**Background**

A maker of medium-voltage contactors for motors and transformers needs a sealed vacuum interrupter bottle, one for each pole. The contactor works indoors in a closed cubicle and switches often. Upstream fuses clear large faults. The bottle is never repaired: a fitter replaces it with spanners, with the circuit dead.

**Goals**

- Carry 400 A at 7.2 kV, 50 Hz, and break 4 kA.
- Withstand 32 kV for one minute and a 60 kV impulse with the contacts open.
- Lose no more than 15 W at 400 A, terminals included.
- Close by itself with at least 70 N, even with worn contacts.
- Need no more than 200 N to hold open at 8 mm.
- Last 300,000 operations, with contact wear readable from outside.

**Constraints**

- Volume: 12,000 a year.
- Body no more than 85 mm across, apart from the side connection. Length no more than 260 mm at full opening. Mass no more than 1.7 kg.
- Outside creepage at least 90 mm.
- Fixed end: the contactor's split clamp grips a round terminal 17.5 mm across and 24 mm long, and carries the bottle.
- Moving end: the drive rod has a 3/8-16 UNC thread, 20 mm deep. It opens the contacts by 8 mm, and setting errors may add 1 mm. Its spring presses the closed contacts with 650 N.
- The second conductor is a rigid busbar with an M10 bolt. The bolt is parallel to the bottle's axis and 67 mm from it. The bar's face is 165.5 mm from the outer end of the fixed terminal.
- Factory cost aim: 80 euros.
- The maker is a vacuum-device works with batch furnaces. Press tools must be few and shared, and no hand fitting is possible inside a closed bottle.

The designer's answer:

**What the bottle has to bear**

Three loads matter. Closed, the drive spring adds 650 N to the bottle's own closing force. Open, the drive pulls against the air and whatever seals the moving stem. At all times the air presses on every wall with 0.1 MPa. The current asks for short, thick copper, and I allow 3.5 A/mm² at most. The voltage asks for length outside and rounded metal inside.

**One ceramic, with a ledge**

The body is an alumina tube, 76 mm across, 66 mm in the bore and 101 mm long. Its glazed outside gives about 100 mm of creepage. An 8 mm wall would still fit within 85 mm, but adds (82² − 76²) × π/4 × 101 mm³, or 0.28 kg, and breaks the mass limit. I keep 5 mm.

A floating metal shield must catch the arc's vapour before it coats the ceramic round the gap. The usual way to hold it is a ring between two shorter ceramics. That costs a second ceramic and two more vacuum joints. The 80 euro aim decides for one ceramic with a ledge inside. The copper shield's 45 degree cone rests on the ledge, a bead rolled out below keeps it there, and both rims are curled so that no cut edge faces a gap.

The contacts are 30 mm discs of tungsten-copper, pressed, infiltrated and turned, which resists welding and arc wear. Discs of 40 mm, with everything round them moved out to keep the gaps, would make the body 86 mm across. With the contacts 8 mm apart, the shield stands about 8 mm from the live metal on either side.

**Air as the closing spring**

A bellows seals the moving stem, with air inside it and vacuum outside. It is 42 mm outside and 31 mm inside, so its mean diameter is 36.5 mm and the air pushes with 0.101 × π/4 × 36.5² = 106 N. I estimate its rate at 5 to 9 N/mm and fit it stretched by 1 mm.

- New contacts, closed: 106 − 9 = 97 N at least.
- Contacts worn by 2 mm: 106 − 3 × 9 = 79 N at least.
- Open by 8 mm: 106 + 7 × 9 = 169 N at most.

Guide friction and the braid's stiffness aren't in these sums. Air at 800 m of altitude gives 96 N, which leaves only 69 N on worn contacts.

A mean diameter of 30 mm would give only 71 N before any stretch is taken off, and fails on worn contacts. One of 45 mm at the upper rate would need 224 N to hold open. The bellows is formed from 316L tube with a 0.125 mm wall and 16 folds, so each fold moves 0.5 mm in an 8 mm stroke.

**The guide goes inside the bellows**

The stem needs a long bearing, or the contacts meet askew. A sleeve above the end plate would be easy to reach, but its 42.5 mm would bring the open bottle to about 274 mm. Inside the bellows it costs no length beyond a 3 mm flange, and the open bottle measures 232 mm.

The guide is moulded in glass-filled polyamide and then bored, because a moulded bore needs draft and would hold the stem at one end only. The bored length is 37.5 mm with 0.1 mm play, so the stem leans by 0.15 degrees at most. Two keys in the guide run in keyways in the stem and keep a twist off the bellows. Three pegs lead that twist into the plate, and three M3 screws hold the flange. The guide's inner end is also the overtravel stop: the stem's collar spigot meets it at 10 mm, 1 mm beyond the drive's worst setting.

**Copper from end to end**

Both stems are oxygen-free copper, which can be brazed in vacuum without giving off gas. They are cold-headed near to shape and then turned. The fixed terminal has 239 mm² and carries 1.7 A/mm². The moving stem is thinnest round the drive stud, with π/4 × (15.95² − 9.525²) = 129 mm² and 3.1 A/mm².

The moving end needs a connection that gives way. A sliding contact would take friction out of the 79 N, so I use a flat copper braid of 120 mm², at 3.3 A/mm². It is brazed to a split clamp on the stem, and its other end is pressed in a tube lug for the M10 bolt. The steel stud reaches 20 mm into the stem, down to the level of the clamp's seat, and backs the soft copper inside the clamp.

**Joining metal to ceramic**

The end plates are turned 304L. Stainless shrinks far more than alumina, so a thin drawn Kovar ring stands between them at each end. It is 0.46 mm thick and yields as the joint cools. Stepped spigots on the plates locate the rings and shields, so the stack needs no hand fitting. Seal ring, end shield and contact are the same at both ends, which saves press tools. The end shields have rims rolled back to ease the field where ceramic, metal and vacuum meet.

**Two heats, then the outside**

1. Stack each end group open on its plate and braze it near 900 °C with silver-copper-palladium. Spot-weld a bought getter strip on the fixed plate.
2. Lay the vapour shield on its ledge, roll the bead and curl the rims.
3. Close the ceramic with both groups, pump down, and braze it shut near 800 °C with silver-copper. The first joints stay solid.
4. Fit the guide, its washers and its screws, and condition the gap with high voltage.
5. Screw in the drive stud with locking compound.
6. Braze the braid to the clamp, silver the clamp, and press and drill the lug.
7. Slide the clamp on the stem and tighten its M8 bolt to 5 N m. Test resistance, stroke and force.

**Against the brief**

- 400 A at 7.2 kV, breaking 4 kA: to be tested.
- 32 kV and 60 kV: to be tested. The mean field at 60 kV is 60/8 = 7.5 kV/mm, and higher at the rims.
- Loss: estimated at 10 W against 15 W, to be tested.
- Closing force: not shown. 79 N leaves 9 N for friction, braid and thin air, to be tested with the real bellows rate. Above about 700 m the bellows must be wider, so the buyer must name the altitude.
- Holding force: 169 N by calculation, without friction and braid, to be tested.
- 300,000 operations: to be tested.
- Spring of 650 N: (650 + 106)/200 = 3.8 MPa in the stem, which soft copper bears at rest; the closing blows are to be tested.
- Wear reading: met. A ring on the stem stands 2 mm above the guide and sinks level with it at the wear limit.
- Body: met, 76 mm against 85. Length: met, 232 mm at the 10 mm stop against 260.
- Mass: to be tested. The rating is 1.46 kg, but my sum of the pieces comes nearer 1.6 kg. Both are under 1.7 kg, but the first bottle must be weighed and the rating corrected.
- Creepage: met, about 100 mm against 90.
- Terminal, thread and busbar: met, with a 17.45 mm stem 24 mm long, a 3/8-16 stud with 20 mm of thread, and a 10.5 mm hole 67 mm from the axis, in a lug whose face is 165.5 mm from the terminal's end.
- Cost: not costed; the pieces must be priced before release. The single ceramic and the shared pressings serve it.

Some weak spots stay open. The bellows has little in hand under the handbook rule for buckling sideways: at its lowest rate and 46 mm of length it may bear 0.34 × π × 5/46 = 0.116 MPa, and 0.111 MPa at 48 mm with worn contacts, against 0.101 MPa of air. That handbook rule already stays below the buckling pressure itself by a factor of more than two. If the measured rate is under 4.6 N/mm, the wall must be thicker. The keys stop a hand's twist and no more, so the fitter must hold the stem while screwing on the drive rod. The stem still lacks spanner flats, which must be added above the clamp. The keyways let the bellows breathe for about the first 5 mm of opening; after that the air must pass through the guide's running play. If that slows the opening, the guide needs air grooves. Some vapour can also pass the shield's upper rim and reach the ceramic beyond it, so the insulation there must be checked after the breaking tests, and the shield reshaped if it fails.

design.py (build123d, millimetres) builds the pieces and their assembly, and ends with product, the parts list, where each made piece names the folder of its shop programs.

FILE: design.py
from math import asin, atan2, copysign, cos, degrees, hypot, pi, radians, sin, tan

from build123d import *


# Heights (_Z) run along the bottle's axis from the fixed end of the envelope, with the contacts closed.
GAP = 8  # rated contact gap
STROKE = 10  # to the stop that guards the bellows
PLAY = 0.05  # taken off each shaft in a machined bore
SHEET_PLAY = 0.2  # taken off each spigot in a pierced or formed hole
HOT_PLAY = 0.5  # taken off a stainless spigot in a Kovar ring, which it outgrows by 0.4 at brazing heat
EDGE = 0.4  # broken edges
DRILL_POINT = 140

ENVELOPE_D, ENVELOPE_L, ENVELOPE_CHAMFER = 76, 101, 0.3
ENVELOPE_BORE = 66
LEDGE_Z, LEDGE_BORE, LEDGE_H, LEDGE_R = 32, 56, 4, 0.5  # its 45 degree bevel carries and centres the vapour shield

# Drawn cups: outside diameter, height, sheet, inside radius at the floor, hole in the floor, flange and its radius,
# the skirt by which the flange is rolled back, a narrower neck and its height.
SEAL_RING = dict(d=71, high=7, t=0.46, bend=1.2, hole=60, flange=75, flare=0.5)  # thin, so that it yields between plate and ceramic
END_SHIELD = dict(d=54, high=13, t=0.61, bend=1.8, hole=44, flange=61, flare=1.4, skirt=5)
BELLOWS_SHIELD = dict(d=46, high=22, t=0.61, bend=4.4, hole=16.2)
VAPOUR_SHIELD = dict(d=62, high=40, t=0.61, bend=1.5, hole=49, neck=54, neck_h=14.5)
BEAD, CURL_R, CURL = 3, 2, 240  # its bead under the ledge, and the curls that turn its cut edges out of the field

PLATE_T, RIM_T = 2.5, 1.3
FIXED_RIM_D, FIXED_FACE_D, BRAZE_SINK = 67.5, 66.5, 0.8  # the sink takes the braze round the stem
MOVING_RIM_D, MOVING_FACE_D = 64, 58
SPIGOT_H = 1  # centres the seal ring
FIXED_HUB_H, MOVING_HUB_H = 1, 4.5  # centre the end shields
NECK_H = 1.5  # the spigots on plate and stem that take the bellows' cuffs
BELLOWS_D, BELLOWS_BORE, BELLOWS_L = 42, 31, 46
GETTER_L, GETTER_W, GETTER_T, GETTER_X = 20, 6, 0.3, 18.5

TERMINAL_D, TERMINAL_L = 17.5, 24  # the fixed stem, which the contactor's split clamp grips
STEM_D, STEM_END_Z = 16, 141.5
BODY_D, FIXED_NOSE_L = 22, 9  # the fixed stem inside the bottle
SHANK_D, COLLAR_D, COLLAR_T = 20, 36, 4  # the moving stem in its guide, and its seat for the bellows
TOUCH_Z, CONTACT_D, CONTACT_T, CONTACT_R, SOCKET_H = 28, 30, 7, 2, 2
KEYS, KEYWAY_W, KEYWAY_DEEP, KEYWAY_L, KEYWAY_R = 2, 4, 1.5, 54, 8
WEAR, MARK_W, MARK_D = 2, 0.5, 19.5  # a ring on the stem sinks toward the guide as the contacts wear

GUIDE_D, GUIDE_R, MOULD_PLAY, DRAFT = 25, 0.6, 0.25, 0.5
GUIDE_PLAY = 0.1  # taken off the shank in the guide's bored length
GUIDE_FLANGE_D, GUIDE_FLANGE_T, KEY_L, KEY_PLAY = 46, 3, 8, 0.2  # the keys run as moulded
PEG_D, PEG_L, PEG_DRILLED, PEG_PLAY = 4, 2.5, 3, 0.2  # between the screws; they take the keys' torque into the plate
SCREWS, SCREW_CIRCLE, SCREW_D, SCREW_L, SCREW_CLEAR = 3, 36, 3, 8, 3.4
SCREW_CORE, SCREW_TAPPED, SCREW_DRILLED = 2.5, 5, 6
GUIDE_WASHER_D, GUIDE_WASHER_BORE, GUIDE_WASHER_T = 9, 3.2, 0.8  # ISO 7093

STUD_D, STUD_PITCH = 25.4 * 3 / 8, 25.4 / 16  # 3/8-16 UNC, for the contactor's drive rod
STUD_OUT, STUD_THREAD, STUD_CHAMFER = 47, 20, 1
STUD_IN, STUD_CORE, STUD_TAPPED, STUD_DRILLED = 20, 8, 23, 26  # the stud backs the soft copper under the whole clamp

CLAMP_Z, CLAMP_W, CLAMP_T, CLAMP_R = 121.5, 25, 12, 1
JAW_L, HEEL_L, SLIT_W, STEP_L, STEP_H, STEP_R = 21, 20, 1, 6, 5, 1.5
BOLT_X, BOLT_D, BOLT_TURN = -14, 8, 10
BOLT_L, BOLT_CLEAR = 25, 8.4  # the far jaw is tapped
WASHER_D, WASHER_BORE, WASHER_T, WASHER_SPLIT = 14.8, 8.1, 2, 1

LUG_X, LUG_Z, LUG_L, LUG_W, LUG_T, LUG_R = 54, 136, 26, 25, 8, 2
LUG_HOLE, LUG_SINK = 10.5, 11.5  # lug M10
LUG_WALL = 1.2
# The free braid, at even steps from clamp to lug: height of its middle, thickness and width. Its wires are one solid
BRAID_ROWS = [(131, 6, 25), (132.5, 14, 28), (134, 17, 29), (135, 19, 29), (135.5, 17, 29), (136, 13, 28), (136, 7, 24)]
WEAVE_COLUMNS, WEAVE_PITCH, WEAVE_DEEP = 12, 7, 1

PLATE_Z = ENVELOPE_L + SEAL_RING["high"]
BELLOWS_Z = PLATE_Z - SPIGOT_H - MOVING_HUB_H - BELLOWS_L
COLLAR_Z = BELLOWS_Z - COLLAR_T
SHIELD_Z = LEDGE_Z - (LEDGE_BORE - VAPOUR_SHIELD["neck"]) / 2 - VAPOUR_SHIELD["neck_h"]
GUIDE_Z = PLATE_Z + PLATE_T
GUIDE_L = GUIDE_Z - BELLOWS_Z - NECK_H - STROKE
SHOULDER_Z = -SEAL_RING["high"] + SPIGOT_H + FIXED_HUB_H
FIXED_SHANK_L = TERMINAL_L + PLATE_T + SPIGOT_H + FIXED_HUB_H
FIXED_BODY_L = TOUCH_Z - CONTACT_T + SOCKET_H - FIXED_NOSE_L - SHOULDER_Z
NOSE_Z = TOUCH_Z + CONTACT_T - SOCKET_H
MARK_Z = GUIDE_Z + GUIDE_FLANGE_T + WEAR
STUD_L = STUD_IN + STUD_OUT
PEG_PLACES, SCREW_PLACES = (PolarLocations(SCREW_CIRCLE / 2, SCREWS, start).locations for start in (0, 180 / SCREWS))
ROLL = degrees(asin(ENVELOPE_D / 2 / hypot(LUG_X + LUG_L, LUG_W / 2)) - atan2(LUG_W / 2, LUG_X + LUG_L))

UP = (Align.CENTER, Align.CENTER, Align.MIN)
DOWN = (Align.CENTER, Align.CENTER, Align.MAX)


def point_h(d):
    return d / 2 / tan(radians(DRILL_POINT / 2))


def tapped_hole(d, tapped, core, drilled):
    """A blind hole down from z = 0, ending in the drill's point."""
    with BuildPart() as hole:
        with BuildSketch(Plane.XZ):
            Polygon((0, 0), (0, -drilled - point_h(core)), (core / 2, -drilled), (core / 2, -tapped), (d / 2, -tapped), (d / 2, 0), align=None)
        revolve(axis=Axis.Z)
    return hole.part


def drawn_cup(d, high, t, bend, hole, flange=0, flare=0, skirt=0, neck=0, neck_h=0, bead=()):
    """Floor on z = 0, mouth upward. A 45 degree cone leads from the neck to the wall."""
    corners = [(neck / 2, 0), *bead, (neck / 2, neck_h), (d / 2, neck_h + (d - neck) / 2)] if neck else [(d / 2, 0)]
    if skirt:
        mouth = [(d / 2, high - t), (flange / 2 - t, high - t), (flange / 2 - t, high - skirt)]
    else:
        mouth = [(d / 2, high - t), (flange / 2, high - t)] if flange else [(d / 2, high)]
    with BuildPart() as cup:
        with BuildSketch(Plane.XZ):
            with BuildLine():
                FilletPolyline((hole / 2, 0), *corners, *mouth, radius=[bend + t] * len(corners) + [flare] * (len(mouth) - 1))
                offset(amount=t, side=Side.LEFT)
            make_face()
        revolve(axis=Axis.Z)
    return cup.part


def end_plate(face_d, rim_d, hub_h, bore, sink):
    """The seal ring's seat is z = 0, the vacuum is below it."""
    with BuildPart() as plate:
        Cylinder(face_d / 2, PLATE_T, align=UP)
        chamfer(plate.edges().sort_by(Axis.Z)[-1], EDGE)
        Cylinder(rim_d / 2, RIM_T, align=UP)
        Cylinder((SEAL_RING["hole"] - HOT_PLAY) / 2, SPIGOT_H, align=DOWN)
        Cylinder((END_SHIELD["hole"] - SHEET_PLAY) / 2, SPIGOT_H + hub_h, align=DOWN)
        with Locations((0, 0, PLATE_T)):
            CounterSinkHole(bore / 2, bore / 2 + sink, counter_sink_angle=90)
    return plate.part


def make_envelope():
    slope = (ENVELOPE_BORE - LEDGE_BORE) / 2
    with BuildPart() as envelope:
        Cylinder(ENVELOPE_D / 2, ENVELOPE_L, align=UP)
        Hole(ENVELOPE_BORE / 2)
        chamfer(envelope.edges().filter_by(GeomType.CIRCLE), ENVELOPE_CHAMFER)
        with BuildSketch(Plane.XZ):
            with Locations((LEDGE_BORE / 2, LEDGE_Z)):
                Polygon((0, 0), (0, -LEDGE_H), (slope, -LEDGE_H - slope), (slope, slope), align=None)
        revolve(axis=Axis.Z)
        fillet(envelope.edges().filter_by(GeomType.CIRCLE).filter_by_position(Axis.Z, 1, ENVELOPE_L - 1), LEDGE_R)
    return envelope.part


def make_seal_ring():
    return drawn_cup(**SEAL_RING)


def make_vapour_shield():
    """Its cone lies on the envelope's ledge. In place, a bead is rolled out under the ledge and both rims are curled."""
    d, high, t, hole, neck = (VAPOUR_SHIELD[size] for size in ("d", "high", "t", "hole", "neck"))
    under = LEDGE_Z - LEDGE_H + (LEDGE_BORE - neck) / 2 - SHIELD_Z - SHEET_PLAY
    bead = [(neck / 2, under - 2 * BEAD), (neck / 2 + BEAD, under - BEAD), (neck / 2, under)]
    with BuildPart() as shield:
        add(drawn_cup(**{**VAPOUR_SHIELD, "high": high - CURL_R}, bead=bead))
        with BuildSketch(Plane.XZ):
            for centre, start, angle in [((d / 2 - CURL_R, high - CURL_R), 0, CURL), ((hole / 2, CURL_R), -CURL, CURL - 90)]:
                with BuildLine():
                    outer, inner = CenterArc(centre, CURL_R, start, angle), CenterArc(centre, CURL_R - t, start, angle)
                    Line(outer @ 0, inner @ 0)
                    Line(outer @ 1, inner @ 1)
                make_face()
        revolve(axis=Axis.Z)
    return shield.part


def make_end_shield():
    return drawn_cup(**END_SHIELD)


def make_bellows_shield():
    return drawn_cup(**BELLOWS_SHIELD)


def make_fixed_plate():
    return end_plate(FIXED_FACE_D, FIXED_RIM_D, FIXED_HUB_H, TERMINAL_D, BRAZE_SINK)


def make_moving_plate():
    screw_hole = tapped_hole(SCREW_D, SCREW_TAPPED, SCREW_CORE, SCREW_DRILLED)
    with BuildPart() as plate:
        add(end_plate(MOVING_FACE_D, MOVING_RIM_D, MOVING_HUB_H, GUIDE_D, GUIDE_R))
        Cylinder((BELLOWS_BORE - SHEET_PLAY) / 2, SPIGOT_H + MOVING_HUB_H + NECK_H, align=DOWN)
        Hole(GUIDE_D / 2)
        with Locations((0, 0, PLATE_T)):
            with Locations(SCREW_PLACES):
                add(screw_hole, mode=Mode.SUBTRACT)
            with Locations(PEG_PLACES):
                Hole(PEG_D / 2, PEG_DRILLED)
    return plate.part


def make_fixed_stem():
    """The nose for the contact stands on z = 0."""
    with BuildPart() as rod:
        with Locations((0, 0, FIXED_NOSE_L)):
            Cylinder(BODY_D / 2, FIXED_BODY_L, align=UP)
        chamfer(rod.edges().filter_by(GeomType.CIRCLE), EDGE)
        Cylinder((STEM_D - PLAY) / 2, FIXED_NOSE_L, align=UP)
        with Locations((0, 0, FIXED_NOSE_L + FIXED_BODY_L)):
            Cylinder((TERMINAL_D - PLAY) / 2, FIXED_SHANK_L, align=UP)
        ends = rod.edges().filter_by(GeomType.CIRCLE).sort_by(Axis.Z)
        chamfer([ends[0], ends[-1]], EDGE)
    return rod.part


def make_moving_stem():
    """In the bottle's coordinates. The bellows stands on the collar, the clamp on the shank's end."""
    stud_hole = tapped_hole(STUD_D, STUD_TAPPED, STUD_CORE, STUD_DRILLED)
    with BuildPart() as rod:
        for d, low, high in [(STEM_D - PLAY, NOSE_Z, STEM_END_Z), (COLLAR_D, COLLAR_Z, BELLOWS_Z),
                             (BELLOWS_BORE - SHEET_PLAY, BELLOWS_Z, BELLOWS_Z + NECK_H), (SHANK_D - GUIDE_PLAY, BELLOWS_Z, CLAMP_Z)]:
            with Locations((0, 0, low)):
                Cylinder(d / 2, high - low, align=UP)
        rims = rod.edges().filter_by(GeomType.CIRCLE)
        chamfer([rims.filter_by_position(Axis.Z, z - EDGE, z + EDGE).sort_by(SortBy.RADIUS)[-1] for z in (NOSE_Z, COLLAR_Z, BELLOWS_Z, CLAMP_Z, STEM_END_Z)], EDGE)
        with Locations((0, 0, STEM_END_Z)):
            add(stud_hole, mode=Mode.SUBTRACT)
        with BuildSketch(Plane.XY.offset(MARK_Z)):
            Circle(SHANK_D / 2)
            Circle(MARK_D / 2, mode=Mode.SUBTRACT)
        extrude(amount=MARK_W, mode=Mode.SUBTRACT)
        with BuildSketch(Plane.XZ):
            with Locations((0, CLAMP_Z)), PolarLocations(SHANK_D / 2 - KEYWAY_DEEP + KEYWAY_R, KEYS):
                SlotCenterToCenter(2 * KEYWAY_L, 2 * KEYWAY_R, rotation=90)
        extrude(amount=KEYWAY_W / 2, both=True, mode=Mode.SUBTRACT)
    return rod.part


def make_contact():
    with BuildPart() as contact:
        Cylinder(CONTACT_D / 2, CONTACT_T, align=UP)
        fillet(contact.edges().filter_by(GeomType.CIRCLE), CONTACT_R)
        with Locations((0, 0, CONTACT_T)):
            Hole(STEM_D / 2, SOCKET_H)
    return contact.part


def make_bellows():
    with BuildPart() as bellows:
        Cylinder(BELLOWS_D / 2, BELLOWS_L, align=UP)
        Hole(BELLOWS_BORE / 2)
    return bellows.part


def make_getter():
    with BuildPart() as getter:
        Box(GETTER_W, GETTER_L, GETTER_T, align=UP)
    return getter.part


def make_guide(key_l=KEY_L):
    """The flange stands on z = 0. Below the keys, which keep the stem from twisting the bellows, it is bored parallel."""
    with BuildPart() as guide:
        with BuildSketch():
            Circle(GUIDE_FLANGE_D / 2)
        extrude(amount=GUIDE_FLANGE_T, taper=DRAFT)
        with BuildSketch():
            Circle((GUIDE_D - MOULD_PLAY) / 2)
        extrude(amount=-GUIDE_L, taper=DRAFT)
        fillet(guide.edges().filter_by(GeomType.CIRCLE).filter_by_position(Axis.Z, 0, 0).sort_by(SortBy.RADIUS)[0], GUIDE_R)
        with Locations(Pos(0, 0, -GUIDE_L) * Rot(180, 0, 0)):
            CounterSinkHole(SHANK_D / 2, SHANK_D / 2 + EDGE, counter_sink_angle=90)
        with BuildSketch(Plane.XY.offset(GUIDE_FLANGE_T - key_l)):
            Circle((SHANK_D + MOULD_PLAY) / 2)
        extrude(amount=key_l, taper=-DRAFT, mode=Mode.SUBTRACT)
        with BuildSketch(Plane.XY.offset(GUIDE_FLANGE_T)):
            with PolarLocations(SHANK_D / 2 + MOULD_PLAY, KEYS):
                Rectangle(2 * KEYWAY_DEEP, KEYWAY_W - KEY_PLAY)
        extrude(amount=-key_l)
        with Locations(PEG_PLACES):
            Cylinder((PEG_D - PEG_PLAY) / 2, PEG_L, align=DOWN)
        with Locations(SCREW_PLACES):
            Hole(SCREW_CLEAR / 2)
    return guide.part


def make_screw():
    head_d, key, key_deep = 5.5, 2.5, 1.3  # ISO 4762
    with BuildPart() as screw:
        Cylinder(head_d / 2, SCREW_D, align=UP)
        Cylinder(SCREW_D / 2, SCREW_L, align=DOWN)
        with BuildSketch(Plane.XY.offset(SCREW_D)):
            RegularPolygon(key / 2, 6, major_radius=False)
        extrude(amount=-key_deep, mode=Mode.SUBTRACT)
    return screw.part


def make_guide_washer():
    with BuildPart() as washer:
        Cylinder(GUIDE_WASHER_D / 2, GUIDE_WASHER_T, align=UP)
        Hole(GUIDE_WASHER_BORE / 2)
    return washer.part


def make_drive_stud():
    with BuildPart() as stud:
        Cylinder(STUD_D / 2, STUD_L, align=UP)
        chamfer(stud.edges().filter_by(GeomType.CIRCLE), STUD_CHAMFER)
    return stud.part


def make_clamp():
    """Underside on z = 0, the stem's bore on the z axis, the bolt's head toward -y."""
    with BuildPart() as clamp:
        with BuildSketch(Plane.YZ.offset(-JAW_L)):
            RectangleRounded(CLAMP_W, CLAMP_T, CLAMP_R, align=(Align.CENTER, Align.MIN))
        extrude(amount=JAW_L + HEEL_L)
        Hole(STEM_D / 2)
        Box(JAW_L, SLIT_W, CLAMP_T, align=(Align.MAX, Align.CENTER, Align.MIN), mode=Mode.SUBTRACT)
        with Locations((HEEL_L, 0, CLAMP_T)):
            Box(STEP_L, CLAMP_W, STEP_H, align=(Align.MAX, Align.CENTER, Align.MAX), mode=Mode.SUBTRACT)
        fillet(clamp.edges().filter_by(Axis.Y).group_by(Axis.X)[-1].sort_by(Axis.Z)[-1], STEP_R)
        with Locations(Plane.XZ.offset(CLAMP_W / 2)), Locations((BOLT_X, CLAMP_T / 2)):
            CounterBoreHole(BOLT_D / 2, BOLT_CLEAR / 2, CLAMP_W / 2)
    return clamp.part


def make_bolt():
    flats, high, bevel = 13, 5.3, 0.6  # ISO 4017
    with BuildPart() as bolt:
        Cylinder(flats / 2 / cos(pi / 6), high, align=UP)
        chamfer(bolt.edges().sort_by(Axis.Z)[-1], bevel, 2 * bevel)
        with BuildSketch():
            RegularPolygon(flats / 2, 6, major_radius=False)
        extrude(amount=high, mode=Mode.INTERSECT)
        Cylinder(BOLT_D / 2, BOLT_L, align=DOWN)
        chamfer(bolt.edges().sort_by(Axis.Z)[0], bevel)
    return bolt.part


def make_spring_washer():
    with BuildPart() as washer:
        Cylinder(WASHER_D / 2, WASHER_T, align=UP)
        Hole(WASHER_BORE / 2)
        Box(WASHER_SPLIT, WASHER_D, WASHER_T, align=(Align.CENTER, Align.MIN, Align.MIN), mode=Mode.SUBTRACT)
    return washer.part


def braid_outline(x, middle, thick, wide, deep):
    """Points round the braid at x. Its bundles slant to the left and the right in turn, column by column."""
    points = []
    for column in range(WEAVE_COLUMNS):
        for across in (k / 10 for k in range(10)):
            crown = abs(sin(pi * (x / WEAVE_PITCH + (-1) ** column * 2 * across + column / 2))) * sin(pi * across) ** 0.3
            turn, sunk = 2 * pi * (column + across) / WEAVE_COLUMNS, deep * (1 - crown)
            y, z = (copysign(abs(v) ** 0.8, v) for v in (cos(turn), sin(turn)))
            points.append((x, (wide / 2 - sunk) * y, middle + (thick / 2 - sunk) * z))
    return points


def make_braid():
    """In the bottle's coordinates: a brazed pad, the free length, and the end that is pressed in the lug."""
    rows = [[a + (b - a) * k / 6 for a, b in zip(*pair)] for pair in zip(BRAID_ROWS, BRAID_ROWS[1:]) for k in range(6)] + BRAID_ROWS[-1:]
    steps, sections = len(rows) - 1, []
    for k, sizes in enumerate(rows):
        points = braid_outline(HEEL_L + (LUG_X - HEEL_L) * k / steps, *sizes, WEAVE_DEEP * min(k, steps - k, 3) / 3)
        sections.append(Face(Wire(Edge.make_spline(points, periodic=True, parameters=list(range(len(points) + 1))))))
    with BuildPart() as braid:
        loft(sections)
        with Locations((HEEL_L, 0, CLAMP_Z + CLAMP_T)):
            Box(STEP_L, CLAMP_W, STEP_H, align=(Align.MAX, Align.CENTER, Align.MAX))
        with BuildSketch(Plane.YZ.offset(LUG_X)):
            with Locations((0, LUG_Z)):
                RectangleRounded(LUG_W - 2 * LUG_WALL, LUG_T - 2 * LUG_WALL, LUG_R - LUG_WALL)
        extrude(amount=LUG_L)
        with Locations((LUG_X + LUG_L / 2, 0, LUG_Z)):
            Hole(LUG_HOLE / 2, LUG_T)
    return braid.part


def make_lug(wide=LUG_W, thick=LUG_T):
    with BuildPart() as lug:
        with BuildSketch(Plane.YZ):
            RectangleRounded(wide, thick, LUG_R)
            offset(amount=-LUG_WALL, mode=Mode.SUBTRACT)
        extrude(amount=LUG_L)
        with Locations(Pos(LUG_L / 2, 0, thick / 2), Pos(LUG_L / 2, 0, -thick / 2) * Rot(180, 0, 0)):
            CounterSinkHole(LUG_HOLE / 2, LUG_SINK / 2, counter_sink_angle=90)
    return lug.part


if __name__ == "__main__":
    bottle = Pos(0, 0, ENVELOPE_D / 2) * Rot(0, ROLL, 0) * Rot(-90, 0, 0)

    def up(z, x=0):
        return bottle * Pos(x, 0, z)

    def down(z):
        return up(z) * Rot(180, 0, 0)

    seal_ring, end_shield, contact = make_seal_ring(), make_end_shield(), make_contact()
    screw, washer = make_screw(), make_guide_washer()
    bolt_seat = up(CLAMP_Z + CLAMP_T / 2, BOLT_X) * Rot(90, 0, 0) * Pos(0, 0, CLAMP_W / 2)
    screw_seats = [up(GUIDE_Z + GUIDE_FLANGE_T) * place for place in SCREW_PLACES]

    assembly = Compound(children=[
        up(0) * make_envelope(),  # Envelope-1
        up(-SEAL_RING["high"]) * seal_ring,  # Seal ring-1
        down(PLATE_Z) * seal_ring,  # Seal ring-2
        down(-SEAL_RING["high"]) * make_fixed_plate(),  # Fixed plate-1
        up(PLATE_Z) * make_moving_plate(),  # Moving plate-1
        up(SPIGOT_H - SEAL_RING["high"]) * end_shield,  # End shield-1
        down(PLATE_Z - SPIGOT_H) * end_shield,  # End shield-2
        up(SHIELD_Z) * make_vapour_shield(),  # Vapour shield-1
        up(SHOULDER_Z, GETTER_X) * make_getter(),  # Getter-1
        down(SHOULDER_Z + FIXED_BODY_L + FIXED_NOSE_L) * make_fixed_stem(),  # Fixed stem-1
        down(TOUCH_Z) * contact,  # Contact-1
        up(TOUCH_Z) * contact,  # Contact-2
        up(0) * make_moving_stem(),  # Moving stem-1
        up(COLLAR_Z - BELLOWS_SHIELD["t"]) * make_bellows_shield(),  # Bellows shield-1
        up(BELLOWS_Z) * make_bellows(),  # Bellows-1
        up(GUIDE_Z) * make_guide(),  # Guide-1
        *[seat * washer for seat in screw_seats],  # Guide washer
        *[seat * Pos(0, 0, GUIDE_WASHER_T) * screw for seat in screw_seats],  # Guide screw
        up(STEM_END_Z - STUD_IN) * make_drive_stud(),  # Drive stud-1
        up(CLAMP_Z) * make_clamp(),  # Clamp-1
        bolt_seat * make_spring_washer(),  # Spring washer-1
        bolt_seat * Pos(0, 0, WASHER_T) * Rot(0, 0, BOLT_TURN) * make_bolt(),  # Clamp bolt-1
        up(0) * make_braid(),  # Braid-1
        up(LUG_Z, LUG_X) * make_lug(),  # Lug-1
    ])

    def at(z, x=0):
        return list(up(z, x).position)

    def put(copy, way, travel):
        return {"put": [copy], "from": way, "travel": travel}

    OUT, IN = [0, 1, 0], [0, -1, 0]
    SIDE, HEAD = list(Plane(bottle).x_dir), list(-Plane(bottle).y_dir)
    screws, washers = ([f"Guide {kind}-{k + 1}" for k in range(SCREWS)] for kind in ("screw", "washer"))
    flex_x = HEEL_L + (LUG_X - HEEL_L) / 3
    flex = -round(degrees(asin(GAP / (LUG_X + LUG_L / 2 - flex_x))))  # keeps the lug's hole in its place as the contacts part

    product = {
        "name": "Vacuum interrupter, 7.2 kV 400 A, with flexible terminal",
        "yearly": 12000,
        "part_of": "vacuum contactor",
        "stands": False, "mounted": ["Fixed stem-1"],
        "pieces": {
            "Envelope": {"folder": "envelope", "material": "ceramic Al2O3", "finish": "white glaze"},
            "Seal ring": {"folder": "seal_ring", "material": "nickel alloy Kovar", "finish": "nickel"},
            "Fixed plate": {"folder": "fixed_plate", "material": "stainless steel 304L"},
            "Moving plate": {"folder": "moving_plate", "material": "stainless steel 304L"},
            "End shield": {"folder": "end_shield", "material": "stainless steel 304L"},
            "Vapour shield": {"folder": "vapour_shield", "material": "copper OFHC", "finish": "copper", "set": True},  # soft, so that it yields to the ceramic as its braze cools
            "Bellows shield": {"folder": "bellows_shield", "material": "stainless steel 304L"},
            "Bellows": {"folder": "bellows", "material": "stainless steel 316L"},
            "Fixed stem": {"folder": "fixed_stem", "material": "copper OFHC", "finish": "copper"},
            "Moving stem": {"folder": "moving_stem", "material": "copper OFHC", "finish": "copper",
                            "threads": [{"male": False, "d": STUD_D, "pitch": STUD_PITCH, "from": [0, 0, STEM_END_Z], "to": [0, 0, STEM_END_Z - STUD_TAPPED]}]},
            "Contact": {"folder": "contact", "material": "tungsten-copper contact"},
            "Guide": {"folder": "guide", "material": "PA6-GF30 V0", "finish": "black plastic"},
            "Drive stud": {"folder": "drive_stud", "material": "stainless steel 304",
                           "threads": [{"male": True, "d": STUD_D, "pitch": STUD_PITCH, "from": [0, 0, a], "to": [0, 0, b]} for a, b in [(0, STUD_IN), (STUD_L, STUD_L - STUD_THREAD)]]},
            "Clamp": {"folder": "clamp", "material": "copper CuCr1Zr", "finish": "silver"},  # its jaws stay hard while the braid is brazed on
            "Lug": {"folder": "lug", "material": "copper ETP", "finish": "tin", "set": True},
            # The braid is bought by the metre and drawn as joined: the electrodes compact its pad, the lug its other end, and the lug's drill makes its hole
            "Braid": {"bought": "flat copper braid 120 mm2, bare 0.1 wire, 400 A", "material": "copper ETP", "finish": "copper", "grams": 75},
            "Getter": {"bought": "getter strip 20 x 6, zirconium alloy on nickel", "material": "nickel alloy 200", "grams": 0.3},
            "Clamp bolt": {"bought": f"ISO4017 M{BOLT_D}x{BOLT_L}", "finish": "zinc steel"},
            "Spring washer": {"bought": "spring lock washer DIN 127 B8", "material": "spring steel", "finish": "zinc steel", "grams": 1.6},  # pressed flat
            "Guide screw": {"bought": f"ISO4762 M{SCREW_D}x{SCREW_L}", "finish": "zinc steel"},
            "Guide washer": {"bought": "large washer ISO 7093, 3.2 x 9 x 0.8", "material": "stainless steel 304", "grams": 0.35},
        },
        "bodies": {
            "bottle": ["Envelope-1"],
            "stem": ["Moving stem-1", "Contact-2", "Bellows shield-1", "Drive stud-1", "Clamp-1", "Spring washer-1", "Clamp bolt-1", "Braid-1"],
            "lug": ["Lug-1"],
        },
        "joins": [
            # First vacuum braze, silver-copper-palladium at 900 C: each end group stands open on its plate, and every piece lies on its seat.
            # The jig lines the keyways up with the peg holes. The foils melt into the joints and are no pieces
            *[[a, b, "braze"] for a, b in [
                ("Seal ring-1", "Fixed plate-1"), ("End shield-1", "Fixed plate-1"), ("Fixed stem-1", "Fixed plate-1"), ("Contact-1", "Fixed stem-1"),
                ("Seal ring-2", "Moving plate-1"), ("End shield-2", "Moving plate-1"), ("Bellows-1", "Moving plate-1"), ("Bellows-1", "Moving stem-1"),
                ("Bellows shield-1", "Moving stem-1"), ("Contact-2", "Moving stem-1")]],
            # Sealing braze, silver-copper at 800 C: fixed end down, in a jig that centres both seal rings on the envelope.
            *[[name, "Envelope-1", "braze"] for name in ("Seal ring-1", "Vapour shield-1", "Seal ring-2")],
            ["Getter-1", "Fixed plate-1", "weld"],  # spot welds, between the two brazes
            ["Drive stud-1", "Moving stem-1", "glue"],  # thread locker
            *[[name, "Moving plate-1", "glue"] for name in screws],  # thread locker
            ["Clamp-1", "Moving stem-1", "clamp"],  # 5 N m on the bolt, which the soft stem bears
            ["Braid-1", "Clamp-1", "solder"],  # a silver braze between electrodes, before the clamp is plated and the lug goes on
            ["Lug-1", "Braid-1", "crimp"],
        ],
        # The stroke is that of new contacts; worn ones let the stem sink by WEAR
        # The braid bends all along and in every direction
        "joints": [{"name": "stroke", "type": "slide", "on": "bottle", "moves": "stem", "at": at(GUIDE_Z), "axis": OUT, "range": [0, STROKE],
                    "holds_by": "load"},  # the air in the bellows pushes the contacts shut with about 100 N
                   {"name": "flex", "type": "hinge", "on": "stem", "moves": "lug", "at": at(BRAID_ROWS[2][0], flex_x), "axis": HEAD, "range": [-20, 20], "flexes": "Braid-1"}],
        "stops": [{"joint": "stroke", "at": 0, "between": ["Contact-2", "Contact-1"]},
                  {"joint": "stroke", "at": STROKE, "between": ["Moving stem-1", "Guide-1"]}],
        "springs": [{"copy": "Bellows-1", "from": ["bottle", at(BELLOWS_Z + BELLOWS_L)], "to": ["stem", at(BELLOWS_Z)]}],
        "fills": [{"in": "Envelope-1", "of": "vacuum", "litres": 0.29}],
        "order": [
            {"group": "fixed end", "steps": [
                {"put": ["Fixed plate-1"]}, put("Seal ring-1", OUT, 10), put("End shield-1", OUT, 20),
                put("Fixed stem-1", OUT, 50), put("Contact-1", OUT, 10), put("Getter-1", OUT, 40)]},
            {"group": "moving end", "steps": [
                {"put": ["Moving plate-1"]}, put("Seal ring-2", IN, 15), put("End shield-2", IN, 20), put("Bellows-1", IN, 25),
                put("Moving stem-1", IN, 90), put("Bellows shield-1", IN, 45), put("Contact-2", IN, 10)]},
            {"put": ["Envelope-1"]}, put("Vapour shield-1", OUT, 90),
            put("@fixed end", IN, 40), put("@moving end", OUT, 80),
            put("Guide-1", OUT, 80),
            {"put": washers, "from": OUT, "travel": 40}, {"put": screws, "from": OUT, "travel": 40},
            put("Drive stud-1", OUT, 20),
            {"group": "terminal", "steps": [{"put": ["Braid-1"]}, put("Clamp-1", IN, 20), put("Lug-1", SIDE, 30)]},
            put("@terminal", OUT, 75), put("Spring washer-1", HEAD, 20), put("Clamp bolt-1", HEAD, 40),
        ],
        "show": [{"move": {"stroke": GAP, "flex": flex}, "seconds": 1.5}, {"move": {"stroke": 0, "flex": 0}, "seconds": 1.5}] * 2,
        "spec": {
            "volts": 7200, "amps": 400, "hz": 50, "ka": 4, "bil_kv": 60, "watts_lost": 10, "grams": 1460,
            "mates": [["Lug-1", "lug M10"], ["Drive stud-1", "3/8-16"], ["Fixed stem-1", f"round terminal {TERMINAL_D}"]],
            "swap": {"pull": OUT, "grip": "Envelope-1", "live": False, "tools": True},
            "loads": [{"on": "Drive stud-1", "newtons": 650, "way": IN}, {"joint": "stroke", "newtons": 170}],
        },
    }
